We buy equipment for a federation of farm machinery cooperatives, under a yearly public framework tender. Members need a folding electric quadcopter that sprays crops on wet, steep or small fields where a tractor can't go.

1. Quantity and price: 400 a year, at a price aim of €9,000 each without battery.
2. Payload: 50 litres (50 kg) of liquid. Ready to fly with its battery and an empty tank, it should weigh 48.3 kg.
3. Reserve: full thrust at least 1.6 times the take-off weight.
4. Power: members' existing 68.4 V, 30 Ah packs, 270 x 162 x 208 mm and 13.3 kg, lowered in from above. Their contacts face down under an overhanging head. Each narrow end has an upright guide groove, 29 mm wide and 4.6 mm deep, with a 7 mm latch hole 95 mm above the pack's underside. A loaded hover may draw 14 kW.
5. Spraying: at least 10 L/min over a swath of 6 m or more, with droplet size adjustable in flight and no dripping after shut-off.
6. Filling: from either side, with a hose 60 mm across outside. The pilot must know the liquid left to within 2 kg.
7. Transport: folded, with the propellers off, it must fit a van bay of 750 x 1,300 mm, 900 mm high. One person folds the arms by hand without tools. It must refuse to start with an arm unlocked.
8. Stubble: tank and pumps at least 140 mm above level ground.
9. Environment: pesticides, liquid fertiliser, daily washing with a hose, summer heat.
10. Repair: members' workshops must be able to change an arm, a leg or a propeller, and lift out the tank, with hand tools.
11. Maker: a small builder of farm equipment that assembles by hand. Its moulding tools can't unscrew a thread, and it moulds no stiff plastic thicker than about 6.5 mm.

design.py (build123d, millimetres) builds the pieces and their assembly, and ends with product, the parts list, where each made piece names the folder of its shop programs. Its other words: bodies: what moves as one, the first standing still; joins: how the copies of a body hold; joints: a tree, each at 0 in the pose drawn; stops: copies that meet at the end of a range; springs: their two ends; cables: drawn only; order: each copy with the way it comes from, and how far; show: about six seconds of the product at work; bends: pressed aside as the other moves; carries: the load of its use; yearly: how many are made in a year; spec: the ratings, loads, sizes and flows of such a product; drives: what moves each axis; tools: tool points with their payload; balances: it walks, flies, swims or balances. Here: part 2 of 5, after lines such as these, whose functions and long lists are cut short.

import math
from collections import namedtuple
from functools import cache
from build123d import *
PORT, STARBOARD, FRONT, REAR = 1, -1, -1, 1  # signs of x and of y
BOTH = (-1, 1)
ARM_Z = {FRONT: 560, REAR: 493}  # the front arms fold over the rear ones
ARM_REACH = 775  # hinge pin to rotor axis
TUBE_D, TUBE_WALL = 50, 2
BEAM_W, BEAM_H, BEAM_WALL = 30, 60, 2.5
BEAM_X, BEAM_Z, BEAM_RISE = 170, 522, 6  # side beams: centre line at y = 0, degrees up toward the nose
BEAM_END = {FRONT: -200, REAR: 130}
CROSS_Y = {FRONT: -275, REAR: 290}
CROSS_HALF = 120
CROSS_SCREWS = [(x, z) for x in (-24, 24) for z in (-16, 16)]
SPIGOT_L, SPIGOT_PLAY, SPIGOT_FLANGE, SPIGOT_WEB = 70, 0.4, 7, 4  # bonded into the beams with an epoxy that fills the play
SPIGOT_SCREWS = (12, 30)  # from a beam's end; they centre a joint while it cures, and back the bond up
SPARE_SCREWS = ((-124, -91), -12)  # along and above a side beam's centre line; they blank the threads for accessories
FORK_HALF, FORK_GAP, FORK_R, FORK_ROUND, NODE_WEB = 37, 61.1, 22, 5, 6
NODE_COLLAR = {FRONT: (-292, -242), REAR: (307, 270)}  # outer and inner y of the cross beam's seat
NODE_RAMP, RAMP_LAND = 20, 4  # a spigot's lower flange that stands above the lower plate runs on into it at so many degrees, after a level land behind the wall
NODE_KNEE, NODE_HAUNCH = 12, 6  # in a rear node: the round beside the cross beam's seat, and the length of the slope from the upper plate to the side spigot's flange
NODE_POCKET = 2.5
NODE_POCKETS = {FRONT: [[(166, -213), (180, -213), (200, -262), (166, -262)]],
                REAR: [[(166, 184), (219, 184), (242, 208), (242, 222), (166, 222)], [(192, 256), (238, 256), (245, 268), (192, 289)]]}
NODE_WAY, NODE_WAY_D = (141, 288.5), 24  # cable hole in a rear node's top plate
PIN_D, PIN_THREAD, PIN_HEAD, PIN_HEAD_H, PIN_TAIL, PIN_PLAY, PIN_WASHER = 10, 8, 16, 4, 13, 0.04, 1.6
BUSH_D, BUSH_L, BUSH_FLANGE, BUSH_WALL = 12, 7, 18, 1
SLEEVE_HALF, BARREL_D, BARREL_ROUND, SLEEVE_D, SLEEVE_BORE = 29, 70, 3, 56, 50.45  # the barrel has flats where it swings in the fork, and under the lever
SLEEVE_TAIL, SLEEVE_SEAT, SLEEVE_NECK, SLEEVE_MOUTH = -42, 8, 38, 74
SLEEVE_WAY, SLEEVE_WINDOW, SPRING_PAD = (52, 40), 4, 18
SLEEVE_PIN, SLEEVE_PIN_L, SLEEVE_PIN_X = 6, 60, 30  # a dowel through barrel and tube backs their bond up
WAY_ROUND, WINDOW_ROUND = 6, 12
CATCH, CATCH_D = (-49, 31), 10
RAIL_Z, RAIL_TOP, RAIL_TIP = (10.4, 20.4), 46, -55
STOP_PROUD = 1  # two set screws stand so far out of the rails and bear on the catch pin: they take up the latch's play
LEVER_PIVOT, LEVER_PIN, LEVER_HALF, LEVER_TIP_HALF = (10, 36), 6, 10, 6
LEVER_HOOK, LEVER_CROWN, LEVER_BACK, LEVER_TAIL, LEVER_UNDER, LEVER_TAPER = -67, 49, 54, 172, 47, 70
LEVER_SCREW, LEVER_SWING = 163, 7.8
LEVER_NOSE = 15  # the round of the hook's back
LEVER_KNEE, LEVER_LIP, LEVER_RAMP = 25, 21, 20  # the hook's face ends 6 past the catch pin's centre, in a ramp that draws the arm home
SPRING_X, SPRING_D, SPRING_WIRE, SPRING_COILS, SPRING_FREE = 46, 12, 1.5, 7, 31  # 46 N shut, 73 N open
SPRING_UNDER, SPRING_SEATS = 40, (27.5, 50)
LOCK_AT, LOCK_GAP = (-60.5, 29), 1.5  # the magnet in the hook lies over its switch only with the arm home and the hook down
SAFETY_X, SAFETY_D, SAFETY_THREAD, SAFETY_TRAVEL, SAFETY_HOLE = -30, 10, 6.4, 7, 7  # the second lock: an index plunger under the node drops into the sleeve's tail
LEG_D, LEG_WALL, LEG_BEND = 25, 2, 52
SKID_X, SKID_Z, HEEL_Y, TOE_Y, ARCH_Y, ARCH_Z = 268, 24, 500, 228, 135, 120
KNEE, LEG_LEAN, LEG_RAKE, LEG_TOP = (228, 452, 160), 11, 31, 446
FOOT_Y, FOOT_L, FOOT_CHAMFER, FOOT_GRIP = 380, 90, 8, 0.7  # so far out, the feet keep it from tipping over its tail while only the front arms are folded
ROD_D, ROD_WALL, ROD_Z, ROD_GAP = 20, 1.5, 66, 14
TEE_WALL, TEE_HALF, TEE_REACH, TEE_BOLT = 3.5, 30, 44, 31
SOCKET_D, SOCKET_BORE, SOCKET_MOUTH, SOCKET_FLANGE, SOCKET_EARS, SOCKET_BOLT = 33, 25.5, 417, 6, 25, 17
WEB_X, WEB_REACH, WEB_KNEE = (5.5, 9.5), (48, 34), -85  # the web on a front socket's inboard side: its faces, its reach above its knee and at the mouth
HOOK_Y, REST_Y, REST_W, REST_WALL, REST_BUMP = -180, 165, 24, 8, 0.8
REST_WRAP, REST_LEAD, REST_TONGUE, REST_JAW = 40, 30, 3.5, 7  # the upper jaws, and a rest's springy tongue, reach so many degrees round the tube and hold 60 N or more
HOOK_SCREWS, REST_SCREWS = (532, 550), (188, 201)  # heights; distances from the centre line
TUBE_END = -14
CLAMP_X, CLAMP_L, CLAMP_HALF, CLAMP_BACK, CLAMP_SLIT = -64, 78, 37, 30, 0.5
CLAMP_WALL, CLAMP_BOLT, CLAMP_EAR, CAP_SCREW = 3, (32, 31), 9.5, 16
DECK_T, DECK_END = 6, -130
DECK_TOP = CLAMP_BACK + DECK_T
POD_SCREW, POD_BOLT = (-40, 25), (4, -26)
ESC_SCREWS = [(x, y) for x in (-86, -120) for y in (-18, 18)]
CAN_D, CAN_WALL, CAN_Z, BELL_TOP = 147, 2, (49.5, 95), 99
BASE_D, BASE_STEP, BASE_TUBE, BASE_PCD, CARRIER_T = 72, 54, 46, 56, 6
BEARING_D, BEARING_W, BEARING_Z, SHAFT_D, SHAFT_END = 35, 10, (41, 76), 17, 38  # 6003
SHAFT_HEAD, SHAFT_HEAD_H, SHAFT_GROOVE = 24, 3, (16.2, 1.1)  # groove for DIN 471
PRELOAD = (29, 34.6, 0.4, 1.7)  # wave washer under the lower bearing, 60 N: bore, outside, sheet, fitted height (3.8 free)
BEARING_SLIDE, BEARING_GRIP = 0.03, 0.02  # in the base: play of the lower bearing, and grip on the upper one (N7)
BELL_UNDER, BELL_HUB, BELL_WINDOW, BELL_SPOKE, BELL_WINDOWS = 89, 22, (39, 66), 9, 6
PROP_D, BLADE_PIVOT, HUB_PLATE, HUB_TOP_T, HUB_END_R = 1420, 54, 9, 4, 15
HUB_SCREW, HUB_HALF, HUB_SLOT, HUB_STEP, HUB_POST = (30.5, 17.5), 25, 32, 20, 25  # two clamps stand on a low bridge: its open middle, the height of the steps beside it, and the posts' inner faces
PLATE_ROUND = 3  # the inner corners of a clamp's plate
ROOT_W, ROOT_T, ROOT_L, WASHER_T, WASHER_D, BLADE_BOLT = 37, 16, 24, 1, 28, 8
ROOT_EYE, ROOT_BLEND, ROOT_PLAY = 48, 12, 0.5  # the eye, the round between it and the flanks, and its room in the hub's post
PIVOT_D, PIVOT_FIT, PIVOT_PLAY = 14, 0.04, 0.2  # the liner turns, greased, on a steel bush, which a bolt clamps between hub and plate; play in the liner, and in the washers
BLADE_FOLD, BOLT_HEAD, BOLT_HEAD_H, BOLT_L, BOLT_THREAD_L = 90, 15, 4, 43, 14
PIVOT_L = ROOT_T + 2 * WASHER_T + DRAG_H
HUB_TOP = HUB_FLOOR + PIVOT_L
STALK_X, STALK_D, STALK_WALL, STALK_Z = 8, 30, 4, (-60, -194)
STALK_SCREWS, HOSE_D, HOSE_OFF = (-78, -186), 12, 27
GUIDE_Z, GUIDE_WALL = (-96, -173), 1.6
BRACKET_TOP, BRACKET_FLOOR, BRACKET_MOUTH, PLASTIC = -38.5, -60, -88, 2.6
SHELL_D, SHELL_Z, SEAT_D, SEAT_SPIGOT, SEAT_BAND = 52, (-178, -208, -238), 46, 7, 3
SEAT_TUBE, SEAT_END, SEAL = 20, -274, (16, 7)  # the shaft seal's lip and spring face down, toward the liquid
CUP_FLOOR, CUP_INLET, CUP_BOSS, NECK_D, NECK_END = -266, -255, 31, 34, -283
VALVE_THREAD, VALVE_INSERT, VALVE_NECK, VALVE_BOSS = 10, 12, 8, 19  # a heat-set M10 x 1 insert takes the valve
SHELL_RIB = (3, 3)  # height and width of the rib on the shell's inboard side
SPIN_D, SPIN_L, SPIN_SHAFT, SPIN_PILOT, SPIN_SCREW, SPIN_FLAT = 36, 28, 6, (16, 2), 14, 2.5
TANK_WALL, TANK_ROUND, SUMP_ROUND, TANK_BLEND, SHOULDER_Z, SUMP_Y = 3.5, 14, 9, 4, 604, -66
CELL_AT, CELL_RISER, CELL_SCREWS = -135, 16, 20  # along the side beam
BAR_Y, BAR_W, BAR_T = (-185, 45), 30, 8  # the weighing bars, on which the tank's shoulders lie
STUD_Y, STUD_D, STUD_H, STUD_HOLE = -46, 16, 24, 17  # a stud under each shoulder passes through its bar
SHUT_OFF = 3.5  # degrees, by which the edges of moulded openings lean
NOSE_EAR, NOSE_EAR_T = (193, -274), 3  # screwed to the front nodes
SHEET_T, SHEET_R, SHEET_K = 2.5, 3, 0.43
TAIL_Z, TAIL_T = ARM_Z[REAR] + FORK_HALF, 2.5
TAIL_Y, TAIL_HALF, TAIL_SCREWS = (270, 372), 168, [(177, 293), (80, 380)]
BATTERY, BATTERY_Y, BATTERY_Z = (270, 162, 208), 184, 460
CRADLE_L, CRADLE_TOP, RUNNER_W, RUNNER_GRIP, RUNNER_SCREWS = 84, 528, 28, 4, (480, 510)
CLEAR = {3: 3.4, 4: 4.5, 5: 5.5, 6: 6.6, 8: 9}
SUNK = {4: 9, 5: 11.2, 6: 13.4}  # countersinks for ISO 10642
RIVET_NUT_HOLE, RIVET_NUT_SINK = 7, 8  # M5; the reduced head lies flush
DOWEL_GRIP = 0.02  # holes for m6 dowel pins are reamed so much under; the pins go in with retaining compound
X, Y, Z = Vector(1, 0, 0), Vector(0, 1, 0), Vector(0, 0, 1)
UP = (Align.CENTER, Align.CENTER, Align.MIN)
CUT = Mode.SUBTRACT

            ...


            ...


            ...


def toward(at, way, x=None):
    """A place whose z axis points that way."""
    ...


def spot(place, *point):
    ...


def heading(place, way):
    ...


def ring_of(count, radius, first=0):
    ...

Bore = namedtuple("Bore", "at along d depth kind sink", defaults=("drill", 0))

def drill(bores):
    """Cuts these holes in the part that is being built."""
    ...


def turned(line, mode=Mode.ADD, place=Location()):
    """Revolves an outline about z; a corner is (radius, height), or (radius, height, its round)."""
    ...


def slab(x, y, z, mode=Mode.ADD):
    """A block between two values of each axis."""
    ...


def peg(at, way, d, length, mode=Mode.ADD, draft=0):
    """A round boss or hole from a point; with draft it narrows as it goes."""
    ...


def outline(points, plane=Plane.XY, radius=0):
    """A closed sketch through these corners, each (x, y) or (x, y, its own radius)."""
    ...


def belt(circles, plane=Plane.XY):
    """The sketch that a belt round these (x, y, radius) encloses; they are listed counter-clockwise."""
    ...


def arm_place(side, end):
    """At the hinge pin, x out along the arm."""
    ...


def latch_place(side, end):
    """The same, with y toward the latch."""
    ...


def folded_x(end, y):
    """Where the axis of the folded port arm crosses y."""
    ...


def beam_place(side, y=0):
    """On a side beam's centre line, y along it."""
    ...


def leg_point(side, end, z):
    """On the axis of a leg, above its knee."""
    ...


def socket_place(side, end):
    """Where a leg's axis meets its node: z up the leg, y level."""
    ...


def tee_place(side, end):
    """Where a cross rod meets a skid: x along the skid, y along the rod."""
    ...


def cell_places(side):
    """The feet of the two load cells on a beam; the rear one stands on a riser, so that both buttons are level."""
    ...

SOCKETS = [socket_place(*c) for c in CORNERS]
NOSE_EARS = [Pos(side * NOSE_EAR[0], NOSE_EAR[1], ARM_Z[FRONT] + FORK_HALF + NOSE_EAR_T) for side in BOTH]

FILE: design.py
# ---------------------------------------------------------------- Landing gear

def hoop_corners():
    half = [leg_point(PORT, REAR, LEG_TOP), Vector(KNEE), Vector(SKID_X, HEEL_Y, SKID_Z), Vector(SKID_X, TOE_Y, SKID_Z), Vector(SKID_X, ARCH_Y, ARCH_Z)]
    return half + [Vector(p.X, -p.Y, p.Z) for p in half[::-1]]


def socket_depth(end, z):
    """How far down the leg from its node that height lies."""
    return (socket_place(PORT, end).position - leg_point(PORT, end, z)).length


def socket_bolt(side, end):
    return socket_place(side, end) * toward((0, 0, SOCKET_BOLT - socket_depth(end, SOCKET_MOUTH)), Y * side * end)


HOOP_BORES = [Bore(spot(place, 0, 0, LEG_D / 2), heading(place, -Z), d, LEG_D + 1) for end in BOTH for place, d in ((socket_bolt(PORT, end), CLEAR[5]), (tee_place(PORT, end), CLEAR[4]))]


def make_leg_hoop():
    corners = hoop_corners()
    with BuildPart() as hoop:
        with BuildLine():
            FilletPolyline(*corners, radius=LEG_BEND)
        with BuildSketch(Plane(corners[0], z_dir=corners[1] - corners[0])):
            Circle(LEG_D / 2)
            Circle(LEG_D / 2 - LEG_WALL, mode=CUT)
        sweep()
        drill(HOOP_BORES)
    return hoop.part


def make_foot():
    half, r = FOOT_L / 2, (LEG_D - FOOT_GRIP) / 2
    with BuildPart() as foot:
        turned([(r, -half + 1), (r + 1, -half), (SKID_Z - FOOT_CHAMFER, -half), (SKID_Z, FOOT_CHAMFER + 2 - half), (SKID_Z, half - FOOT_CHAMFER - 2), (SKID_Z - FOOT_CHAMFER, half), (r + 1, half), (r, half - 1)])
        fillet(foot.edges().filter_by(GeomType.CIRCLE).group_by(SortBy.RADIUS)[-1], 6)
    return foot.part


ROD_HALF = SKID_X - ROD_GAP
ROD_BORES = [Bore((side * (SKID_X - TEE_BOLT), 0, ROD_D / 2), -Z, CLEAR[4], ROD_D + 1) for side in BOTH]


def make_cross_rod():
    with BuildPart() as rod:
        with BuildSketch(Plane.YZ):
            Circle(ROD_D / 2)
            Circle(ROD_D / 2 - ROD_WALL, mode=CUT)
        extrude(amount=ROD_HALF, both=True)
        drill(ROD_BORES)
    return rod.part


TEE_SEATS = [(0, LEG_D / 2 + TEE_WALL + 0.5), (TEE_BOLT, ROD_D / 2 + TEE_WALL + 0.5)]  # y and height of the bolts' seats
TEE_SLIT = 0.3


@cache
def tee_skin():
    with BuildPart() as skin:
        peg((-TEE_HALF, 0, 0), X, LEG_D + 2 * TEE_WALL, 2 * TEE_HALF)
        peg((0, 0, 0), Y, ROD_D + 2 * TEE_WALL, TEE_REACH)
        for y, top in TEE_SEATS:
            peg((0, y, 0), Z, 11, top, draft=2)
        extrude(outline([(-TEE_HALF, -30), (TEE_HALF, -30), (TEE_HALF, TEE_REACH), (-TEE_HALF, TEE_REACH)], Plane.XY.offset(TEE_SLIT)), 25, taper=SHUT_OFF, mode=Mode.INTERSECT)
    return skin.part


def make_tee_half():
    skin = tee_skin()
    with BuildPart() as tee:
        add(skin)
        peg((-TEE_HALF - 1, 0, 0), X, LEG_D, 2 * TEE_HALF + 2, CUT)
        peg((0, 0, 0), Y, ROD_D, TEE_REACH + 1, CUT)
        drill([Bore((0, y, top), -Z, CLEAR[4], top) for y, top in TEE_SEATS])
    return tee.part


SOCKET_PAD, SOCKET_SPAN = SOCKET_D / 2 + 1, SOCKET_EARS + 8


def socket_face(down=0):
    """The level plane of a socket's flange, in its own coordinates."""
    up = heading(SOCKETS[0].inverse(), Z)
    return Plane(up * -down, x_dir=Y.cross(up), z_dir=up)


def socket_bores(end):
    face, bolt = socket_face(SOCKET_FLANGE), SOCKET_BOLT - socket_depth(end, SOCKET_MOUTH)
    return [Bore((0, SOCKET_PAD, bolt), -Y, CLEAR[5], 2 * SOCKET_PAD + 1), *[Bore(face.origin + Y * way * SOCKET_EARS, face.z_dir, CLEAR[6], SOCKET_FLANGE + 1) for way in BOTH]]


def socket_casting(end, side=STARBOARD):
    if side == PORT:
        return mirror(socket_casting(end), Plane.XZ)
    mouth, seat, top = socket_depth(end, SOCKET_MOUTH), socket_depth(end, LEG_TOP), socket_face()
    flange = belt([(0, -SOCKET_EARS, 10), (0, 0, 21), (0, SOCKET_EARS, 10), (0, 0, 21)], top)
    with BuildPart() as socket:
        turned([(0, -mouth), (SOCKET_D / 2 - 1, -mouth), (SOCKET_D / 2, 1 - mouth), (SOCKET_D / 2, 20), (0, 20)])
        slab((-5.5, 5.5), (-SOCKET_PAD, SOCKET_PAD), (4 - mouth, 20))  # flats for the cross bolt
        extrude(flange, SOCKET_FLANGE / top.z_dir.Z, dir=-Z)
        slab((-50, 50), (-SOCKET_SPAN, SOCKET_SPAN), (-200, 50), Mode.INTERSECT)
        if end == FRONT:
            web = [(0, 20), (WEB_REACH[0], 20), (WEB_REACH[0], WEB_KNEE, 10), (WEB_REACH[1], 2 - mouth, 3), (0, 2 - mouth)]
            extrude(outline(web, Plane.YZ.offset(WEB_X[0])), WEB_X[1] - WEB_X[0])
        split(bisect_by=top, keep=Keep.BOTTOM)
        r = SOCKET_BORE / 2
        turned([(0, -mouth), (r + 0.8, -mouth), (r, 0.8 - mouth), (r, -seat), (r - 2, -seat), (r - 2, 30), (0, 30)], CUT)
    return socket.part


def leg_socket(end, side=STARBOARD):
    casting = socket_casting(end, side)
    with BuildPart() as socket:
        add(casting)
        drill(socket_bores(end))
    return socket.part


def make_front_leg_socket(): return leg_socket(FRONT)
def make_front_port_leg_socket(): return leg_socket(FRONT, PORT)
def make_rear_leg_socket(): return leg_socket(REAR)


# ---------------------------------------------------------------- Frame

BEAM_L = (BEAM_END[REAR] - BEAM_END[FRONT]) / cos(BEAM_RISE)
BEAM_MID = (BEAM_END[REAR] + BEAM_END[FRONT]) / 2
SPIGOT_W, SPIGOT_H = (size - 2 * (BEAM_WALL + SPIGOT_PLAY) for size in (BEAM_W, BEAM_H))


def seen_from(place, bores):
    """The same holes in the coordinates of a piece that stands at that place."""
    back = place.inverse()
    return [b._replace(at=spot(back, *b.at), along=heading(back, b.along)) for b in bores]


def side_seats(side, end):
    """Where the screws at one end of a side beam bear; z points out."""
    return [beam_place(side, BEAM_END[end]) * toward((0, -end * s, up * BEAM_H / 2), Z * up) for up in BOTH for s in SPIGOT_SCREWS]


def cross_seats(side, end):
    return [toward((side * (CROSS_HALF - s), CROSS_Y[end], ARM_Z[end] + up * BEAM_H / 2), Z * up) for up in BOTH for s in SPIGOT_SCREWS]


def hook_seats(side, out=0):
    return [toward((side * (BEAM_X + BEAM_W / 2 + out), HOOK_Y, z), X * side) for z in HOOK_SCREWS]


def under(seats, d, depth, kind="drill", down=0, sink=0):
    """The holes beneath these seats."""
    return [Bore(spot(seat, 0, 0, -down), heading(seat, -Z), d, depth, kind, sink) for seat in seats]


def cell_seats(cell, up=0):
    return [cell * Pos(0, way * CELL_SCREWS, up) for way in BOTH]


def spare_seats(side):
    return [beam_place(side, y) * toward((side * BEAM_W / 2, 0, SPARE_SCREWS[1]), X * side) for y in SPARE_SCREWS[0]]


def spigot_seats(side, end):
    """The screws through a side beam into a spigot; the front load cell's first screw is one of them."""
    return side_seats(side, end) + cell_seats(cell_places(side)[0])[:end == FRONT]


def beam_nuts(side):
    """The rivet nuts of a side beam: for its hook, accessories, its front load cell and its riser."""
    front, rear = cell_places(side)
    return hook_seats(side) + spare_seats(side) + cell_seats(front)[1:] + cell_seats(rear, -CELL_RISER)


def nut_holes(seats):
    return under(seats, RIVET_NUT_HOLE, BEAM_WALL + 1, sink=RIVET_NUT_SINK)


SIDE_BEAM_BORES = [*seen_from(beam_place(PORT, BEAM_MID), under(spigot_seats(PORT, FRONT) + spigot_seats(PORT, REAR), CLEAR[5], BEAM_WALL + 1) + nut_holes(beam_nuts(PORT))),
                   *seen_from(beam_place(STARBOARD, BEAM_MID), nut_holes(hook_seats(STARBOARD) + spare_seats(STARBOARD)))]  # in both walls, so that one beam serves either side
CROSS_BEAMS = {end: Pos(0, CROSS_Y[end], ARM_Z[end]) * Rot(0, 0, 0 if end == REAR else 180) for end in BOTH}
CROSS_FACE = [toward((x, BEAM_W / 2, z), Y) for x, z in CROSS_SCREWS]
CROSS_BEAM_BORES = [*seen_from(CROSS_BEAMS[REAR], under(cross_seats(PORT, REAR) + cross_seats(STARBOARD, REAR), CLEAR[5], BEAM_WALL + 1)), *nut_holes(CROSS_FACE)]
BEAM_R = 2


def box_section(plane):
    with BuildSketch(plane) as section:
        RectangleRounded(BEAM_W, BEAM_H, BEAM_R)
        Rectangle(BEAM_W - 2 * BEAM_WALL, BEAM_H - 2 * BEAM_WALL, mode=CUT)
    return section.sketch


def make_side_beam():
    section = box_section(Plane.XZ)
    with BuildPart() as beam:
        extrude(section, BEAM_L / 2 + 10, both=True)
        for end in BOTH:  # mitred, to meet the upright faces of the nodes
            split(bisect_by=Plane((0, end * BEAM_L / 2, 0), z_dir=Vector(0, cos(BEAM_RISE), sin(BEAM_RISE)) * end), keep=Keep.BOTTOM)
        drill(SIDE_BEAM_BORES)
    return beam.part


def make_cross_beam():
    section = box_section(Plane.YZ)
    with BuildPart() as beam:
        extrude(section, CROSS_HALF, both=True)
        drill(CROSS_BEAM_BORES)
    return beam.part


def socket_seats(side, end):
    face = socket_face(SOCKET_FLANGE)
    return [socket_place(side, end) * toward(face.origin + Y * way * SOCKET_EARS, -face.z_dir) for way in BOTH]


def rest_seats(side):
    return [Pos(side * x, REST_Y, TAIL_Z + REST_WALL) for x in REST_SCREWS]


def runner_seats(side):
    return [toward((side * (BATTERY[0] / 2 - RUNNER_GRIP), BATTERY_Y, z), X * -side) for z in RUNNER_SCREWS]


def lock_place(side, end):
    """The lock switch stands in the lower plate, under the lever's hook."""
    return toward(spot(latch_place(side, end), *LOCK_AT, 0) - Z * FORK_HALF, -Z, X)


def safety_place(side, end):
    """The safety plunger stands there too, under the sleeve's tail."""
    return arm_place(side, end) * toward((SAFETY_X, 0, -FORK_HALF), -Z, X)


RUNNER_T = BEAM_X - BEAM_W / 2 - SHEET_T - BATTERY[0] / 2 + RUNNER_GRIP


def node_bores(side, end):
    """In the node's coordinates: those of the craft, with z from the arm's axis."""
    plate, top = FORK_HALF - FORK_GAP / 2 + 2, ARM_Z[end] + FORK_HALF
    pin, catch = arm_place(side, end).position, spot(latch_place(side, end), *CATCH, 0)
    bores = [Bore((pin.X, pin.Y, top), -Z, PIN_D, 2 * FORK_HALF + 2, "ream", PIN_D + 1), Bore((catch.X, catch.Y, top), -Z, CATCH_D - DOWEL_GRIP, 2 * FORK_HALF + 2, "ream", CATCH_D + 1),
             *under([lock_place(side, end)], 8, plate, "tap"), *under([safety_place(side, end)], SAFETY_D, plate, "tap"), *under(socket_seats(side, end), 6, FORK_HALF - SPIGOT_WAY, "tap", SOCKET_FLANGE),
             *under(spigot_seats(side, end) + cross_seats(side, end), 5, SPIGOT_FLANGE + 2, "tap", BEAM_WALL + SPIGOT_PLAY)]
    if end == REAR:
        bores += [Bore((side * NODE_WAY[0], NODE_WAY[1], top), -Z, NODE_WAY_D, plate), *under(rest_seats(side), 5, plate, "tap", REST_WALL), *under([Pos(side * TAIL_SCREWS[0][0], TAIL_SCREWS[0][1], top)], 5, plate, "tap"),
                  *under(runner_seats(side), 5, NODE_WEB + 2, "tap", RUNNER_T + SHEET_T)]
    else:
        bores += under([NOSE_EARS[side > 0]], 4, plate, "tap", NOSE_EAR_T)
    return seen_from(Pos(0, 0, ARM_Z[end]), bores)


def spigot(section, way):
    """Drawn out of a node from an upright face, with a lead-in at its tip."""
    with BuildPart() as plug:
        extrude(section, SPIGOT_L, dir=way)
        chamfer(plug.faces().sort_by(Axis((0, 0, 0), way))[-1].edges(), 1)
    return plug.part


SPIGOT_WAY = SPIGOT_H / 2 - SPIGOT_FLANGE


def side_joint(end):
    """Where the port beam's centre line meets a node, in the node's coordinates, and the beam's way from there."""
    beam = Pos(0, 0, -ARM_Z[end]) * beam_place(PORT, BEAM_END[end])
    return Plane(beam.position, x_dir=X, z_dir=-Y), heading(beam, Y * -end)


def node_ramp(plane, wall, sill, cored=False):
    """A spigot's lower flange, as it runs on from a wall into the lower plate; it is drawn on its middle plane."""
    knee, floor, belly = wall + RAMP_LAND, -FORK_GAP / 2, sill - SPIGOT_FLANGE / cos(NODE_RAMP)
    wedge = [(wall - 1, sill), (knee, sill), (knee + (sill + FORK_HALF) / tan(NODE_RAMP), -FORK_HALF), (wall - 1, -FORK_HALF)]
    with BuildPart() as ramp:
        extrude(outline(wedge, plane), BEAM_W / 2, both=True)
        if cored:
            extrude(outline([(knee, belly), (knee, floor), (knee + (belly - floor) / tan(NODE_RAMP), floor)], plane, 3), BEAM_W / 2, both=True, mode=CUT)
    return ramp.part


@cache
def node_hollows(side, end):
    """The channel, which is open outboard and runs on through the side spigot; and the cable way in the cross spigot."""
    if side == STARBOARD:
        return [mirror(hollow, Plane.YZ) for hollow in node_hollows(PORT, end)]
    (outer, inner), y, x0, web, far, way = NODE_COLLAR[end], BEAM_END[end], BEAM_X - BEAM_W / 2, NODE_WEB, 400, SPIGOT_WAY
    wall, back, (joint, along) = CROSS_HALF + web, SPIGOT_WEB - SPIGOT_W / 2, side_joint(end)
    if end == FRONT:
        room = [(far, y - web), (x0 + 3, y - web, 3), (wall, inner - 2, 3), (wall, outer + web, 3), (CROSS_HALF + 20, outer - web / 2), (CROSS_HALF + 20, -far), (far, -far)]
    else:
        room = [(far, y + web), (x0 + web, y + web, 3), (x0 + web, inner + web, 3), (wall, inner + web, 3), (wall, outer - web, 3), (BEAM_X, outer - web), (BEAM_X, far), (far, far)]
    level = joint.origin.Z
    with BuildPart() as channel:
        extrude(outline(room), FORK_GAP / 2, both=True)
        add(node_ramp(Plane.XZ.offset(-CROSS_Y[end]), wall, -way), mode=CUT)
        if end == REAR:
            add(node_ramp(Plane.YZ.offset(BEAM_X), y + web, level - way, cored=True), mode=CUT)
        slab((BEAM_X + back, far), (y, y + end * (web + 3)), (max(level - way, -FORK_GAP / 2), min(level + way, FORK_GAP / 2)))
        extrude(outline([(back, -way), (far - BEAM_X, -way), (far - BEAM_X, way), (back, way)], joint), SPIGOT_L + 1, dir=along)
        if end == REAR:
            extrude(outline([(y, FORK_GAP / 2), (y, level + way + 1), (y - NODE_HAUNCH, level + way + 1)], Plane.YZ.offset(x0)), far, mode=CUT)
    with BuildPart() as cross_way:
        with BuildSketch(Plane.YZ.offset(wall + 3)):
            with Locations((CROSS_Y[end], 0)):
                RectangleRounded(SPIGOT_W - 2 * SPIGOT_WEB, 2 * way, 3)
        extrude(amount=-2 * SPIGOT_L)
    return [channel.part, cross_way.part.cut(channel.part)]


@cache
def node_casting(side, end):
    """A channel whose flanges are the hinge's fork, with a spigot for each beam."""
    if side == STARBOARD:
        return mirror(node_casting(PORT, end), Plane.YZ)
    pin, catch = arm_place(PORT, end).position, spot(latch_place(PORT, end), *CATCH, 0)
    (outer, inner), y, x0, x1, (joint, along) = NODE_COLLAR[end], BEAM_END[end], BEAM_X - BEAM_W / 2, BEAM_X + BEAM_W / 2, side_joint(end)
    fork, level, hollows = (pin.X, pin.Y, FORK_R), joint.origin.Z, node_hollows(PORT, end)
    if end == FRONT:
        plan = belt([(x1, y, 0), (x0, y, 0), (CROSS_HALF, inner, 0), (CROSS_HALF, outer, 0), (catch.X, catch.Y, 13), fork])
    else:
        plan = belt([(x0, y, 0), (x1, y, 0), fork, (x1, outer - 8, 8), (x0, outer, 0)])
    spigots = [spigot(joint * Face.make_rect(SPIGOT_W, SPIGOT_H / cos(BEAM_RISE)), along), spigot(Plane((CROSS_HALF, CROSS_Y[end], 0), x_dir=Y, z_dir=X) * Face.make_rect(SPIGOT_W, SPIGOT_H), -X)]
    with BuildPart() as node:
        extrude(plan, FORK_HALF, both=True)
        fillet(node.edges().filter_by(GeomType.CIRCLE), FORK_ROUND)  # all round the fork's rim
        if end == REAR:
            slab((CROSS_HALF, x0), (inner, outer), (-FORK_HALF, FORK_HALF))
            fillet(node.edges().sort_by_distance((x0, inner, 0))[0], NODE_KNEE)
        slab((x0, x1), (y, y + end * NODE_WEB), (level - BEAM_H / 2 - 0.5, level + BEAM_H / 2 + 0.5))  # the side beam butts here
        add(spigots)
        for hollow in hollows:
            add(hollow, mode=CUT)
        for pocket in NODE_POCKETS[end]:
            extrude(outline(pocket, Plane.XY.offset(FORK_HALF), 4), -NODE_POCKET, mode=CUT)
    return node.part


def corner_node(side, end):
    casting = node_casting(side, end)
    with BuildPart() as node:
        add(casting)
        drill(node_bores(side, end))
    return node.part


def make_front_starboard_node(): return corner_node(STARBOARD, FRONT)
def make_front_port_node(): return corner_node(PORT, FRONT)
def make_rear_starboard_node(): return corner_node(STARBOARD, REAR)
def make_rear_port_node(): return corner_node(PORT, REAR)


def rest_moulding(face, pockets):
    """An outline drawn both ways from its middle, with pockets from both sides that leave a web."""
    with BuildPart() as rest:
        extrude(face, REST_W / 2, taper=0.6)
        for pocket in pockets:
            extrude(outline(pocket, Plane.XZ.offset(REST_W / 2), 2), 3 - REST_W / 2, taper=1, mode=CUT)
        mirror(about=Plane.XZ)
    return rest.part


HOOK_BORES = seen_from(Pos(0, HOOK_Y, 0), under(hook_seats(PORT, REST_WALL), CLEAR[5], REST_WALL + 1))
REST_BORES = seen_from(Pos(0, REST_Y, 0), under(rest_seats(PORT), CLEAR[5], REST_WALL + 1))


def hook_moulding():
    """A rear arm's tube goes in from outboard, over a low ridge and under the upper jaw."""
    x, z, face, r = folded_x(REAR, HOOK_Y) - 0.15, ARM_Z[REAR], BEAM_X + BEAM_W / 2, TUBE_D / 2
    nose, out = (x + r * sin(REST_WRAP), z + r * cos(REST_WRAP)), x + 2 * r
    with BuildSketch(Plane.XZ) as side:
        with Locations((x, z)):
            Circle(r + REST_WALL)
            Rectangle(4 * r, 2 * r, align=(Align.CENTER, Align.MAX), mode=CUT)
        add(outline([(face, 560, 2), (face + REST_WALL, 560, 2), (face + REST_WALL, 524, 3), (x - r - 2, 509), (x + 28, z), (x + 28, z - r - 7, 2), (x - r - 13, z - r - 9, 30), (x - r - 13, z + 3, 3), (face, 506, 3)]))
        with Locations((x, z)):
            Circle(r, mode=CUT)
        add(outline([(x, z - r), (x + 14, z - r), (x + 20, z - r + REST_BUMP), (x + 33, z - r - 3), (out, z), (out, nose[1] + (out - nose[0]) * tan(REST_LEAD)), nose, (x, z)]), mode=CUT)
    bend = [[(x + (r + off) * cos(turn), z + (r + off) * sin(turn)) for off, turn in ((4, a), (9.5, a), (9.5, a + 20), (4, a + 20))] for a in (178, 203, 228)]
    return rest_moulding(side.sketch.face(), [[(face + 4, 509), (x - r - 4, 498), (x - r - 4, 505.5), (face + 4, 520)], *bend])


def rest_blank():
    """A front arm's tube goes in from outboard, and spreads the upper jaw and the tongue as it passes."""
    x, z, r = folded_x(FRONT, REST_Y) - 0.15, ARM_Z[FRONT], TUBE_D / 2
    out, nose = r + REST_TONGUE, (x + r * sin(REST_WRAP), z + r * cos(REST_WRAP))
    tongue = [(x - 5.5, z - out, 2), (x + out * tan(REST_WRAP / 2), z - out, r), (x + out * sin(REST_WRAP), z - out * cos(REST_WRAP))]
    with BuildSketch(Plane.XZ) as side:
        with Locations((x, z)):
            Circle(r + REST_JAW)
            Rectangle(4 * r, 2 * r, align=(Align.CENTER, Align.MAX), mode=CUT)
        add(outline([(x, z), (x + 2 * r, z), (x + 2 * r, nose[1] + (x + 2 * r - nose[0]) * tan(REST_LEAD)), nose]), mode=CUT)
        add(outline([(REST_SCREWS[0] - 7, TAIL_Z), (x - 7, TAIL_Z), *tongue, (x, z), (x - r - REST_JAW, z),
                     (x - r - REST_JAW, z - 6, 10), (x - r - 13, TAIL_Z + REST_WALL, 2), (REST_SCREWS[0] - 7, TAIL_Z + REST_WALL, 2)]))
        with Locations((x, z)):
            Circle(r, mode=CUT)
    return rest_moulding(side.sketch.face(), [[(x - r - 11, TAIL_Z + 4), (x - r + 9, TAIL_Z + 4), (x - r - 3, z - 9)]])


def make_arm_hook():
    blank = hook_moulding()
    with BuildPart() as hook:
        add(blank)
        drill(HOOK_BORES)
    return hook.part


def make_arm_rest():
    blank = rest_blank()
    with BuildPart() as rest:
        add(blank)
        drill(REST_BORES)
    return rest.part

CELL_W, CELL_L, CELL_EAR, CELL_BUTTON = 28, 52, 4, 10
CELL_H = (SHOULDER_Z - BAR_T - CELL_BUTTON - cell_places(PORT)[0].position.Z) / cos(BEAM_RISE)
CELL_TOP = Pos(0, 0, CELL_H) * Rot(BEAM_RISE, 0, 0) * Pos(0, 0, CELL_BUTTON)  # the button's face is level
BAR_SEATS = [Pos(0, (cell * CELL_TOP).position.Y, BAR_T) for cell in cell_places(PORT)]
BAR_BORES = [*under(BAR_SEATS, CLEAR[5], BAR_T + 1, sink=SUNK[5]), Bore((0, STUD_Y, BAR_T), -Z, STUD_HOLE, BAR_T + 1, sink=STUD_HOLE + 1)]
RISER_BORES = under(cell_seats(Pos(0, 0, CELL_RISER)), CLEAR[5], CELL_RISER + 1)


def make_weighing_bar():
    with BuildPart() as bar:
        slab((-BAR_W / 2, BAR_W / 2), BAR_Y, (0, BAR_T))
        drill(BAR_BORES)
    return bar.part


def make_cell_riser():
    with BuildPart() as riser:
        Box(CELL_W, CELL_L, CELL_RISER, align=UP)
        drill(RISER_BORES)
    return riser.part


# ---------------------------------------------------------------- Hinge and latch

MAGNET = (6, 2)
RAIL_FACE = CATCH[1] + CATCH_D / 2 + STOP_PROUD
STOP_SEATS = [toward((CATCH[0], RAIL_TOP, up * sum(RAIL_Z) / 2), Y) for up in BOTH]
SLEEVE_BORES = [
    *under(STOP_SEATS, 5, RAIL_TOP - RAIL_FACE + 2, "tap"),
    Bore((0, 0, SLEEVE_HALF), -Z, BUSH_D, 2 * SLEEVE_HALF + 2, "ream"), Bore((SLEEVE_PIN_X, 0, SLEEVE_HALF), -Z, SLEEVE_PIN - DOWEL_GRIP, 2 * SLEEVE_HALF + 2, "ream"),
    Bore((*LEVER_PIVOT, RAIL_Z[1]), -Z, LEVER_PIN - DOWEL_GRIP, 2 * RAIL_Z[1] + 2, "ream"),
    *[Bore((SAFETY_X, 0, up * SLEEVE_HALF), Z * -up, SAFETY_HOLE, SLEEVE_HALF - SLEEVE_WAY[1] / 2 + 1) for up in BOTH]]


def sleeve_hollows():
    """The tube's seat, and the cable way behind it."""
    r = SLEEVE_BORE / 2
    with BuildPart() as seat:
        turned([(0, SLEEVE_SEAT), (r, SLEEVE_SEAT), (r, SLEEVE_MOUTH - 0.8), (r + 0.8, SLEEVE_MOUTH), (0, SLEEVE_MOUTH)], place=toward((0, 0, 0), X))
    with BuildPart() as way:
        with BuildSketch(Plane.YZ.offset(SLEEVE_TAIL)) as section:
            Circle(SLEEVE_WAY[0] / 2)
            Rectangle(TUBE_D - 2 * TUBE_WALL, SLEEVE_WAY[1], mode=Mode.INTERSECT)
            fillet(section.vertices(), WAY_ROUND)
        extrude(amount=SLEEVE_SEAT - SLEEVE_TAIL)
    return [seat.part, way.part]


@cache
def sleeve_casting():
    h, r, (px, py), hollows = SLEEVE_HALF, BARREL_D / 2, LEVER_PIVOT, sleeve_hollows()
    rail = [(SLEEVE_TAIL, h - 4), (px + 9, h - 4), (px + 9, RAIL_TOP, 8), (RAIL_TIP, RAIL_TOP, 3), (RAIL_TIP, RAIL_FACE), (SLEEVE_TAIL, RAIL_FACE, 2)]
    window = [(SLEEVE_TAIL - 1, 1 - SLEEVE_WAY[1] / 2), (SLEEVE_WINDOW, 1 - SLEEVE_WAY[1] / 2, WINDOW_ROUND), (SLEEVE_WINDOW, SLEEVE_WAY[1] / 2 - 1, WINDOW_ROUND), (SLEEVE_TAIL - 1, SLEEVE_WAY[1] / 2 - 1)]
    with BuildPart() as sleeve:
        peg((SLEEVE_TAIL, 0, 0), X, BARREL_D, SLEEVE_NECK - SLEEVE_TAIL)
        fillet(sleeve.edges().filter_by(GeomType.CIRCLE).sort_by(Axis.X)[-1], BARREL_ROUND)
        for up in BOTH:
            slab((SLEEVE_TAIL, SLEEVE_NECK), (-r, r), (up * h, up * (r + 1)), CUT)
        slab((SLEEVE_TAIL, SLEEVE_NECK), (h, r + 1), (-RAIL_Z[0], RAIL_Z[0]), CUT)
        peg((SLEEVE_NECK, 0, 0), X, SLEEVE_D, SLEEVE_MOUTH - SLEEVE_NECK)
        slab((SLEEVE_NECK - BARREL_ROUND, SPRING_X + SPRING_PAD / 2), (20, h), (-SPRING_PAD / 2, SPRING_PAD / 2))  # the spring's seat
        for up in BOTH:  # rails: they carry the lever and the stop screws
            extrude(outline(rail, Plane.XY.offset(up * RAIL_Z[0])), up * (RAIL_Z[1] - RAIL_Z[0]))
        peg((SPRING_X, SPRING_SEATS[0], 0), Y, SPRING_D + 1, h, CUT)
        add(hollows, mode=CUT)
        extrude(outline(window, Plane.XZ), r + 1, dir=-Y, mode=CUT)  # the cables leave on the inside of the fold
    return sleeve.part


def make_root_sleeve():
    casting = sleeve_casting()
    with BuildPart() as sleeve:
        add(casting)
        drill(SLEEVE_BORES)
    return sleeve.part


LEVER_BORES = [Bore((*LEVER_PIVOT, LEVER_HALF), -Z, LEVER_PIN + 0.05, 2 * LEVER_HALF + 2, "ream"), Bore((LEVER_SCREW, LEVER_BACK, 0), -Y, 5, LEVER_BACK - LEVER_UNDER + 2, "tap"),
               *[Bore((*LOCK_AT, up * LEVER_HALF), Z * -up, MAGNET[0] + 0.1, MAGNET[1], "point") for up in BOTH]]  # the magnet goes into the face that lies below


def spring_pocket():
    return Solid.make_cylinder(SPRING_D / 2 + 0.75, 60, Plane((SPRING_X, SPRING_SEATS[1], 0), z_dir=-Y))


def lever_casting():
    (px, py), (cx, cy), r = LEVER_PIVOT, CATCH, CATCH_D / 2
    slope = (py - cy) / (px - cx)  # the hook's face stands square to the line from pivot to catch pin, so that the load can't lift it

    def face(y):
        return cx - (r + 0.03) * math.hypot(1, slope) + (cy - y) * slope

    lip = face(LEVER_KNEE) - (LEVER_KNEE - LEVER_LIP) * tan(LEVER_RAMP)
    plan = [(lip, LEVER_LIP, 0.5), (face(LEVER_KNEE), LEVER_KNEE), (face(cy + r), cy + r, 3), (px - 14, cy + r, 4), (px - 6, py - 6.4, 4), (px + 2, py - 6.4, 4), (px + 21, SPRING_UNDER, 4), (SPRING_X + 18, SPRING_UNDER, 20), (LEVER_TAPER + 35, LEVER_UNDER, 20),
            (LEVER_TAIL, LEVER_UNDER, 1), (LEVER_TAIL, LEVER_BACK, 3), (px + 25, LEVER_BACK, 40), (LEVER_HOOK, LEVER_CROWN, LEVER_NOSE), (LEVER_HOOK, LEVER_KNEE + 1, 3), (LEVER_HOOK + 6, LEVER_LIP, 2)]
    width = [(LEVER_HOOK - 1, LEVER_HALF), (LEVER_TAPER, LEVER_HALF), (LEVER_TAPER + 40, LEVER_TIP_HALF), (LEVER_TAIL + 1, LEVER_TIP_HALF)]
    with BuildPart() as lever:
        extrude(outline(plan), LEVER_HALF, both=True)
        extrude(outline(width + [(x, -z) for x, z in width[::-1]], Plane.XZ), 100, both=True, mode=Mode.INTERSECT)
        add(spring_pocket(), mode=CUT)
    return lever.part


def make_latch_lever():
    casting = lever_casting()
    with BuildPart() as lever:
        add(casting)
        drill(LEVER_BORES)
    return lever.part


SPRING_L = SPRING_SEATS[1] - SPRING_SEATS[0]


def make_latch_spring():
    with BuildPart() as spring:
        Cylinder(SPRING_D / 2, SPRING_L, align=UP)
        Hole(SPRING_D / 2 - SPRING_WIRE)
    return spring.part


KEY, KEY_DEPTH = 5, 3  # hexagon socket of the hinge pin and the blade bolt


def keyed_bolt(head, head_h, shank):
    """A low head on z = 0, with its shank, (radius, height) from the head down."""
    with BuildPart() as bolt:
        turned([(0, head_h), (head / 2 - 1, head_h), (head / 2, head_h - 1), (head / 2, 0), *shank, (0, shank[-1][1])])
        floor = head_h - KEY_DEPTH
        turned([(0, head_h), (KEY / 2, head_h), (KEY / 2, floor - 1), (0, floor - 1 - KEY / 2 / tan(59))], CUT)
        with BuildSketch(Plane.XY.offset(floor)):
            RegularPolygon(KEY / 2, 6, major_radius=False)
        extrude(amount=KEY_DEPTH, mode=CUT)
    return bolt.part


PIN_GRIP, PIN_R = 2 * FORK_HALF - 0.8, (PIN_D - PIN_PLAY) / 2
PIN_SHANK = [(PIN_R, 0), (PIN_R, 0.5 - PIN_GRIP), (PIN_R - 0.5, -PIN_GRIP), (PIN_THREAD / 2, -PIN_GRIP),
             (PIN_THREAD / 2, 1 - 2 * FORK_HALF - PIN_TAIL), (PIN_THREAD / 2 - 1, -2 * FORK_HALF - PIN_TAIL)]
BOLT_SHANK = [(BLADE_BOLT / 2, 0), (BLADE_BOLT / 2, 1 - BOLT_L), (BLADE_BOLT / 2 - 1, -BOLT_L)]


def make_hinge_pin(): return keyed_bolt(PIN_HEAD, PIN_HEAD_H, PIN_SHANK)
def make_blade_bolt(): return keyed_bolt(BOLT_HEAD, BOLT_HEAD_H, BOLT_SHANK)


# ---------------------------------------------------------------- Arm and motor mount

TUBE_DOWEL = 5
CLAMP_BOLTS = [(CLAMP_X + u * CLAMP_BOLT[0], v * CLAMP_BOLT[1]) for u in BOTH for v in BOTH]
CAP_SCREWS = [(x, way * CAP_SCREW) for x in (-32, -50) for way in BOTH]  # for the atomizer
SADDLE_RIBS = [(0, 5, CLAMP_BACK), (TUBE_D / 2 + 1, CLAMP_HALF, CLAMP_BACK)]  # from y, to y, height
CAP_RIBS = [(CAP_SCREW - 4, CAP_SCREW + 4, -CLAMP_BACK), (TUBE_D / 2, CLAMP_HALF, -CLAMP_EAR)]
SADDLE_BORES = [*[Bore((x, y, CLAMP_BACK), -Z, CLEAR[5], CLAMP_BACK + 1) for x, y in CLAMP_BOLTS], Bore((CLAMP_X, 0, CLAMP_BACK), -Z, TUBE_DOWEL - DOWEL_GRIP, CLAMP_BACK - TUBE_D / 2 + 2, "ream"),
                *[Bore((POD_SCREW[0], way * CLAMP_HALF, POD_SCREW[1]), Y * -way, 4, 13, "tap") for way in BOTH]]
CAP_BORES = [*[Bore((x, y, -CLAMP_EAR), Z, CLEAR[5], CLAMP_EAR + 1) for x, y in CLAMP_BOLTS], *[Bore((x, y, -CLAMP_BACK), Z, 4, 16, "tap") for x, y in CAP_SCREWS]]


def clamp_section(ribs):
    """Half a ring round the tube, with ribs that take the screws."""
    up = math.copysign(1, ribs[0][2])
    with BuildSketch() as section:
        Circle(TUBE_D / 2 + CLAMP_WALL)
        for y0, y1, height in ribs:
            for way in BOTH:
                add(outline([(way * y0, 0), (way * y1, 0), (way * y1, height), (way * y0, height)]))
        Circle(TUBE_D / 2, mode=CUT)
        add(outline([(-50, up * CLAMP_SLIT), (50, up * CLAMP_SLIT), (50, -up * 50), (-50, -up * 50)]), mode=CUT)
        fillet(section.vertices(), 0.5)
    return Plane.YZ.offset(CLAMP_X) * section.sketch.face()


def clamp_half(ribs, bores):
    section = clamp_section(ribs)
    with BuildPart() as half:
        extrude(section, CLAMP_L / 2, both=True)
        drill(bores)
    return half.part


def make_clamp_saddle(): return clamp_half(SADDLE_RIBS, SADDLE_BORES)
def make_clamp_cap(): return clamp_half(CAP_RIBS, CAP_BORES)


BASE_SCREWS, STATOR_SCREWS = ring_of(4, BASE_PCD / 2, 45), ring_of(4, BASE_PCD / 2)
DECK_BORES = [*[Bore((x, y, 0), Z, 5, DECK_T + 2, "tap") for x, y in CLAMP_BOLTS], *[Bore((x, y, 0), Z, CLEAR[6], DECK_T + 1, sink=SUNK[6]) for x, y in BASE_SCREWS],
              *[Bore((x, y, 0), Z, CLEAR[4], DECK_T + 1, sink=SUNK[4]) for x, y in ESC_SCREWS]]


def deck_flat():
    ear = CLAMP_X - CLAMP_L / 2 - 4
    with BuildSketch() as flat:
        add(belt([(0, 0, CLAMP_HALF), (ear + 4, CLAMP_HALF - 4, 4), (DECK_END + 4, 24, 4), (DECK_END + 4, -24, 4), (ear + 4, 4 - CLAMP_HALF, 4)]))
        with Locations((CLAMP_X + 3, 0)):
            RectangleRounded(28, 44, 8, mode=CUT)
    return flat.sketch


def make_motor_deck():
    flat = deck_flat()
    with BuildPart() as deck:
        extrude(flat, DECK_T)
        drill(DECK_BORES)
    return deck.part


def make_arm_tube():
    with BuildPart() as tube:
        peg((SLEEVE_SEAT, 0, 0), X, TUBE_D, ARM_REACH + TUBE_END - SLEEVE_SEAT)
        peg((0, 0, 0), X, TUBE_D - 2 * TUBE_WALL, ARM_REACH, CUT)
        drill([Bore((SLEEVE_PIN_X, 0, TUBE_D / 2), -Z, SLEEVE_PIN + 0.1, TUBE_D + 1), Bore((ARM_REACH + CLAMP_X, 0, TUBE_D / 2), -Z, TUBE_DOWEL + 0.1, 5)])
    return tube.part


# ---------------------------------------------------------------- Motor and hub; heights from the arm's axis

RACE_TOP = BEARING_Z[1] + BEARING_W
BASE_TOP, LIP_D = RACE_TOP + 2, 30
BASE_OUTSIDE = [(BASE_TUBE / 2 - 0.8, BASE_TOP), (BASE_TUBE / 2, BASE_TOP - 0.8), (BASE_TUBE / 2, BASE_STEP), (BASE_D / 2 - 0.5, BASE_STEP), (BASE_D / 2, BASE_STEP - 0.5), (BASE_D / 2, DECK_TOP + 0.5), (BASE_D / 2 - 0.5, DECK_TOP)]
SLIDE_R, GRIP_R = (BEARING_D + BEARING_SLIDE) / 2, (BEARING_D - BEARING_GRIP) / 2
BASE_INSIDE = [(SLIDE_R + 0.6, DECK_TOP), (SLIDE_R, DECK_TOP + 0.6), (SLIDE_R, BEARING_Z[1] - 2), (GRIP_R, BEARING_Z[1] - 1), (GRIP_R, RACE_TOP), (LIP_D / 2, RACE_TOP), (LIP_D / 2, BASE_TOP)]
BASE_BORES = [*[Bore((x, y, DECK_TOP), Z, 6, 12.6, "blind") for x, y in BASE_SCREWS], *[Bore((x, y, BASE_STEP), -Z, 4, 11.5, "blind") for x, y in STATOR_SCREWS]]


def make_motor_base():
    with BuildPart() as base:
        turned(BASE_OUTSIDE + BASE_INSIDE)
        drill(BASE_BORES)
    return base.part


# The spacer stands between the inner rings, so the upper bearing takes the thrust. The cover is a slip fit: the deck holds it in, against the wave washer
SPACER_D, SPACER_BORE, SPACER_L = 21, SHAFT_D + 0.1, BEARING_Z[1] - BEARING_Z[0] - BEARING_W
OUTER_SPACER_L = SPACER_L - 0.1  # it leaves the preload to the wave washer, and keeps the upper ring from walking when the base is hot
COVER_D, COVER_H, COVER_FLOOR = BEARING_D - 0.1, BEARING_Z[0] - PRELOAD[3] - DECK_TOP, 1.2


def bush_section(bore, d, length):
    """A plain bush with a lead-in at both ends, inside and outside."""
    r, R, c = bore / 2, d / 2, 0.3
    return [(R - c, length), (R, length - c), (R, c), (R - c, 0), (r + c, 0), (r, c), (r, length - c), (r + c, length)]


def make_bearing_spacer():
    with BuildPart() as spacer:
        turned(bush_section(SPACER_BORE, SPACER_D, SPACER_L))
    return spacer.part


def make_outer_spacer():
    with BuildPart() as spacer:
        turned(bush_section(LIP_D, COVER_D, OUTER_SPACER_L))
    return spacer.part


def make_bearing_cover():
    with BuildPart() as cover:
        turned([(0, 0), (COVER_D / 2, 0), (COVER_D / 2, COVER_H - 0.5), (COVER_D / 2 - 0.5, COVER_H), (LIP_D / 2, COVER_H), (LIP_D / 2, COVER_FLOOR), (0, COVER_FLOOR)])
    return cover.part


CLIP_TOP = BEARING_Z[0] - 0.1


def make_motor_shaft():
    r, (groove, slot), top = SHAFT_D / 2, SHAFT_GROOVE, BELL_TOP + SHAFT_HEAD_H
    with BuildPart() as shaft:
        turned([(0, SHAFT_END), (r - 0.5, SHAFT_END), (r, SHAFT_END + 0.5), (r, CLIP_TOP - slot), (groove / 2, CLIP_TOP - slot), (groove / 2, CLIP_TOP), (r, CLIP_TOP),
                (r, BELL_TOP), (SHAFT_HEAD / 2, BELL_TOP), (SHAFT_HEAD / 2, top - 0.5), (SHAFT_HEAD / 2 - 0.5, top), (0, top)])
    return shaft.part


CAN_BORE = CAN_D - 2 * CAN_WALL
BELL_SPIGOT, BELL_BORE = CAN_BORE + 0.1, SHAFT_D - 0.05  # both are press fits, with retaining compound
HUB_SCREWS = [(u * HUB_SCREW[0], v * HUB_SCREW[1]) for u in BOTH for v in BOTH]
BELL_OUTSIDE = [(BELL_HUB / 2, RACE_TOP), (BELL_HUB / 2, BELL_UNDER), (BELL_SPIGOT / 2 - 0.6, BELL_UNDER), (BELL_SPIGOT / 2, BELL_UNDER + 0.6), (BELL_SPIGOT / 2, CAN_Z[1]), (CAN_D / 2, CAN_Z[1]), (CAN_D / 2, BELL_TOP - 2), (CAN_D / 2 - 2, BELL_TOP)]


def bell_windows():
    """The spokes between them pump air through the windings; the blade bolts' nuts hang in two of them."""
    with BuildSketch() as windows:
        Circle(BELL_WINDOW[1])
        Circle(BELL_WINDOW[0], mode=CUT)
        with PolarLocations(CAN_D / 4, BELL_WINDOWS, 180 / BELL_WINDOWS):
            Rectangle(CAN_D / 2, BELL_SPOKE, mode=CUT)
        fillet(windows.vertices(), 6)
    return windows.sketch


def make_rotor_bell():
    windows = bell_windows()
    with BuildPart() as bell:
        turned(BELL_OUTSIDE + [(BELL_BORE / 2 + 0.5, BELL_TOP), (BELL_BORE / 2, BELL_TOP - 0.5), (BELL_BORE / 2, RACE_TOP)])
        extrude(windows, BELL_TOP, mode=CUT)
        drill([Bore((x, y, BELL_TOP), -Z, 5, BELL_TOP - BELL_UNDER + 2, "tap") for x, y in HUB_SCREWS])
    return bell.part


def make_rotor_can():
    (z0, z1), r, R = CAN_Z, CAN_BORE / 2, CAN_D / 2
    with BuildPart() as can:
        turned([(r, z0), (R, z0), (R, z1 - 0.4), (R - 0.4, z1), (r + 0.4, z1), (r, z1 - 0.4)])
    return can.part


HUB_STOP, BOLT_HOLE = BLADE_PIVOT - ROOT_W / 2 - 0.05, BLADE_BOLT + 0.1
HUB_PLATE_BORES = [Bore((x, y, HUB_TOP_T), -Z, d, HUB_TOP_T + 1) for x, y, d in [(BLADE_PIVOT, 0, BOLT_HOLE), *[(HUB_SCREW[0], way * HUB_SCREW[1], CLEAR[5]) for way in BOTH]]]


def hub_plan():
    r = HUB_HALF - HUB_SCREW[1]
    x, y = HUB_SCREW
    return belt([(BLADE_PIVOT, 0, HUB_END_R), (x, y, r), (-x, y, r), (-BLADE_PIVOT, 0, HUB_END_R), (-x, -y, r), (x, -y, r)])


def blade_floor():
    """All that lies beyond a post: its face is hollowed for the blade's eye, between two stops."""
    with BuildSketch() as floor:
        add(outline([(HUB_STOP, -50), (100, -50), (100, 50), (HUB_STOP, 50)]))
        with Locations((BLADE_PIVOT, 0)):
            Circle(ROOT_EYE / 2 + ROOT_PLAY)
        fillet(floor.vertices().filter_by_position(Axis.Y, -HUB_HALF, HUB_HALF), ROOT_BLEND)
    return floor.sketch


def make_blade_hub():
    """A low bridge with a stepped post for each blade's clamp."""
    floor = blade_floor()
    with BuildPart() as hub:
        extrude(hub_plan(), HUB_TOP - BELL_TOP)
        for turn in (0, 180):
            extrude(Pos(0, 0, HUB_PLATE) * Rot(0, 0, turn) * floor, PIVOT_L, mode=CUT)
        slab((-HUB_POST, HUB_POST), (-50, 50), (HUB_STEP, 50), CUT)
        slab((-HUB_SLOT / 2, HUB_SLOT / 2), (-50, 50), (HUB_PLATE, 50), CUT)
        drill([Bore((0, 0, HUB_PLATE), -Z, SHAFT_HEAD + 0.05, HUB_PLATE + 1, "ream"), *[Bore((x, y, 0), Z, CLEAR[5], HUB_TOP - BELL_TOP + 1) for x, y in HUB_SCREWS],
               *[Bore((way * BLADE_PIVOT, 0, HUB_PLATE), -Z, BOLT_HOLE, HUB_PLATE + 1) for way in BOTH]])
    return hub.part


def hub_plate_flat():
    (x, y), corner = HUB_SCREW, (HUB_POST + PLATE_ROUND, HUB_HALF - PLATE_ROUND)
    with BuildSketch() as flat:
        add(belt([(BLADE_PIVOT, 0, HUB_END_R), (x, y, HUB_HALF - y), (*corner, PLATE_ROUND), (corner[0], -corner[1], PLATE_ROUND), (x, -y, HUB_HALF - y)]))
    return flat.sketch


def make_hub_plate():
    flat = hub_plate_flat()
    with BuildPart() as plate:
        extrude(flat, HUB_TOP_T)
        drill(HUB_PLATE_BORES)
    return plate.part


def make_blade_bush():
    with BuildPart() as bush:
        turned(bush_section(BOLT_HOLE, PIVOT_D - PIVOT_FIT, PIVOT_L))
    return bush.part


# ---------------------------------------------------------------- Atomizer, on the stalk's axis

SOCKET_R, STALK_FIT = STALK_D / 2 + PLASTIC + 0.3, STALK_D / 2 + 0.15
BRACKET_CUP = [(80, 56), (64, 47)]  # at its rim and at its floor
BRACKET_TAB, BRACKET_STEP, BRACKET_SCREWS = 3, 11, [(x - STALK_X, y) for x, y in CAP_SCREWS]
SEAT_TOP, SEAT_UNDER = SHELL_Z[2] + SEAT_SPIGOT, SHELL_Z[2] - SEAT_BAND - SEAT_SPIGOT
CUP_TOP = SHELL_Z[2] - SEAT_BAND
GUIDE_SCREW = toward((-STALK_D / 2 - 0.15 - GUIDE_WALL, 0, sum(GUIDE_Z) / 2), -X)


def radial(radius, z):
    """Two screw seats, one on each side of the axis."""
    return [toward((0, way * radius, z), Y * way) for way in BOTH]


STALK_SEATS = radial(SOCKET_R + 0.12, STALK_SCREWS[0]) + radial(SOCKET_R + 0.1, STALK_SCREWS[1])
SEAT_SEATS = radial(SHELL_D / 2, SEAT_TOP - SEAT_SPIGOT / 2) + radial(SHELL_D / 2 - 0.08, SEAT_UNDER + SEAT_SPIGOT / 2)
VALVE_LEAD = Rot(0, 0, 22) * toward((SHELL_D / 2, 0, -216), X)  # where the valve's lead enters the shell
BRACKET_BORES = under(STALK_SEATS[:2], CLEAR[4], 5)
SHELL_BORES = under(STALK_SEATS[2:], CLEAR[4], 5) + under(SEAT_SEATS[:2], CLEAR[3], 5) + under([VALVE_LEAD], CLEAR[3], 5)
CUP_BORES = under(SEAT_SEATS[2:], CLEAR[3], 5) + [Bore((CUP_BOSS, 0, CUP_INLET), -X, VALVE_INSERT, VALVE_NECK + 2)]
STALK_BORES = under([seat for z in STALK_SCREWS for seat in radial(STALK_D / 2, z)] + [GUIDE_SCREW * Pos(0, 0, -0.15 - GUIDE_WALL)], 4, STALK_WALL + 2, "tap")


def drilled(blank, bores):
    with BuildPart() as piece:
        add(blank)
        drill(bores)
    return piece.part


def bracket_cup(wall=0):
    """The cup under the pod, or the room within that wall."""
    with BuildPart() as cup:
        for z, (length, width) in zip((BRACKET_TOP, BRACKET_FLOOR + wall), BRACKET_CUP):
            with BuildSketch(Plane((1 + STALK_X, 0, z))):
                RectangleRounded(length - 2 * wall, width - 2 * wall, 10 - wall)
        loft()
    return cup.part


def bracket_moulding():
    rim, floor, mouth, w = BRACKET_TOP, BRACKET_FLOOR, BRACKET_MOUTH, PLASTIC
    cup, room, tail, side, tab = bracket_cup(), bracket_cup(w), BRACKET_SCREWS[-1][0] - 8, 24, rim - BRACKET_TAB
    wedge = Solid.extrude(outline([(side - w - 0.6, tab), (side - 0.6, tab), (side - 0.9, floor + 2), (side - w - 0.3, floor + 2)], Plane.YZ.offset(tail)), X * (-14 - tail))
    web = wedge & Solid.extrude(outline([(tail + 4, tab), (-14, tab), (-14, floor + 2), (-30, floor + 2), (-38, rim - BRACKET_STEP), (tail + 4.3, rim - BRACKET_STEP)], Plane.XZ), Y * side)
    with BuildPart() as ribs:
        with BuildSketch(Plane.XY.offset(floor)):
            with PolarLocations(20, 4, 45):
                Rectangle(14, 2.4)
        extrude(amount=mouth + 2 - floor, taper=0.6)
        turned([(0, floor), (26, floor), (SOCKET_R, mouth + 2), (0, mouth + 2)], Mode.INTERSECT)
    with BuildPart() as bracket:
        add(cup)
        extrude(outline([(tail, -side, 4), (-20, -side), (-20, side), (tail, side, 4)], Plane.XY.offset(rim)), -BRACKET_TAB)  # the tab, whose bosses stand on the clamp's cap
        add([web, mirror(web, Plane.XZ, mode=Mode.PRIVATE)])
        add(room, mode=CUT)
        for x, y in BRACKET_SCREWS:
            peg((x, y, rim), Z, 9.6, -CLAMP_BACK - rim, draft=1)
            peg((x, y, -CLAMP_BACK), -Z, CLEAR[4], 12, CUT)
        turned([(0, floor), (SOCKET_R + 0.3, floor), (SOCKET_R, mouth), (0, mouth)])
        add(ribs.part)
        turned([(0, floor + w), (12, floor + w), (12, floor), (STALK_FIT, floor), (STALK_FIT + 0.28, mouth + 0.6), (STALK_FIT + 0.9, mouth), (0, mouth)], CUT)
        peg((HOSE_OFF, 0, floor), Z, HOSE_D + 2, w, CUT)
    return bracket.part


def make_atomizer_bracket(): return drilled(bracket_moulding(), BRACKET_BORES)


def make_stalk():
    with BuildPart() as stalk:
        turned([(STALK_D / 2 - STALK_WALL, STALK_Z[0]), (STALK_D / 2, STALK_Z[0]), (STALK_D / 2, STALK_Z[1]), (STALK_D / 2 - STALK_WALL, STALK_Z[1])])
        drill(STALK_BORES)
    return stalk.part


GUIDE_BORES = under([GUIDE_SCREW], CLEAR[4], GUIDE_WALL + 2)


def guide_section():
    rings = [(0, STALK_D / 2 + 0.15), (HOSE_OFF, HOSE_D / 2 + 0.75)]
    with BuildSketch() as section:
        for x, r in rings:
            with Locations((x, 0)):
                Circle(r + GUIDE_WALL)
        Rectangle(HOSE_OFF, 2.4, align=(Align.MIN, Align.CENTER))
        for x, r in rings:
            with Locations((x, 0)):
                Circle(r, mode=CUT)
    return section.sketch


def make_hose_guide():
    section = guide_section().moved(Pos(0, 0, GUIDE_Z[1]))
    with BuildPart() as guide:
        extrude(section, GUIDE_Z[0] - GUIDE_Z[1])
        drill(GUIDE_BORES)
    return guide.part


def shell_moulding():
    (top, waist, rim), seat, R, r = SHELL_Z, STALK_Z[1], SHELL_D / 2, SEAT_D / 2 + 0.05
    with BuildPart() as shell:
        turned([(STALK_FIT + 0.7, top), (SOCKET_R, top), (SOCKET_R + 0.2, seat), (R - 0.3, waist), (R, rim), (r + 0.1, rim), (r - 0.2, waist - 1), (STALK_FIT + 1, seat - PLASTIC), (11, seat - PLASTIC),
                (11, seat), (STALK_FIT, seat), (STALK_FIT + 0.16, top - 0.6)])
        with BuildSketch(Plane.XY.offset(rim)):
            with Locations((-R, 0)):
                Rectangle(2 * SHELL_RIB[0], SHELL_RIB[1])
            Circle(R - 1, mode=CUT)
        extrude(amount=waist - 2 - rim, taper=1)
    return shell.part


def make_atomizer_shell(): return drilled(shell_moulding(), SHELL_BORES)


SPIN_SCREWS = [toward((way * SPIN_SCREW, 0, SEAT_UNDER), -Z) for way in BOTH]
SEAT_BORE = SPIN_SHAFT + 1
SEAT_BORES = [*under(SPIN_SCREWS, CLEAR[3], SEAT_TOP - SEAT_UNDER + 1), *under([seat for z in (SEAT_TOP - SEAT_SPIGOT / 2, SEAT_UNDER + SEAT_SPIGOT / 2) for seat in radial(SEAT_D / 2, z)], 3, 6, "blind")]
SEAT_LOWER = [(SEAT_TUBE / 2 - 0.5, SEAT_END), (SEAT_TUBE / 2, SEAT_END + 0.5), (SEAT_TUBE / 2, SEAT_UNDER), (SEAT_D / 2 - 0.5, SEAT_UNDER), (SEAT_D / 2, SEAT_UNDER + 0.5), (SEAT_D / 2, CUP_TOP), (SHELL_D / 2, CUP_TOP)]
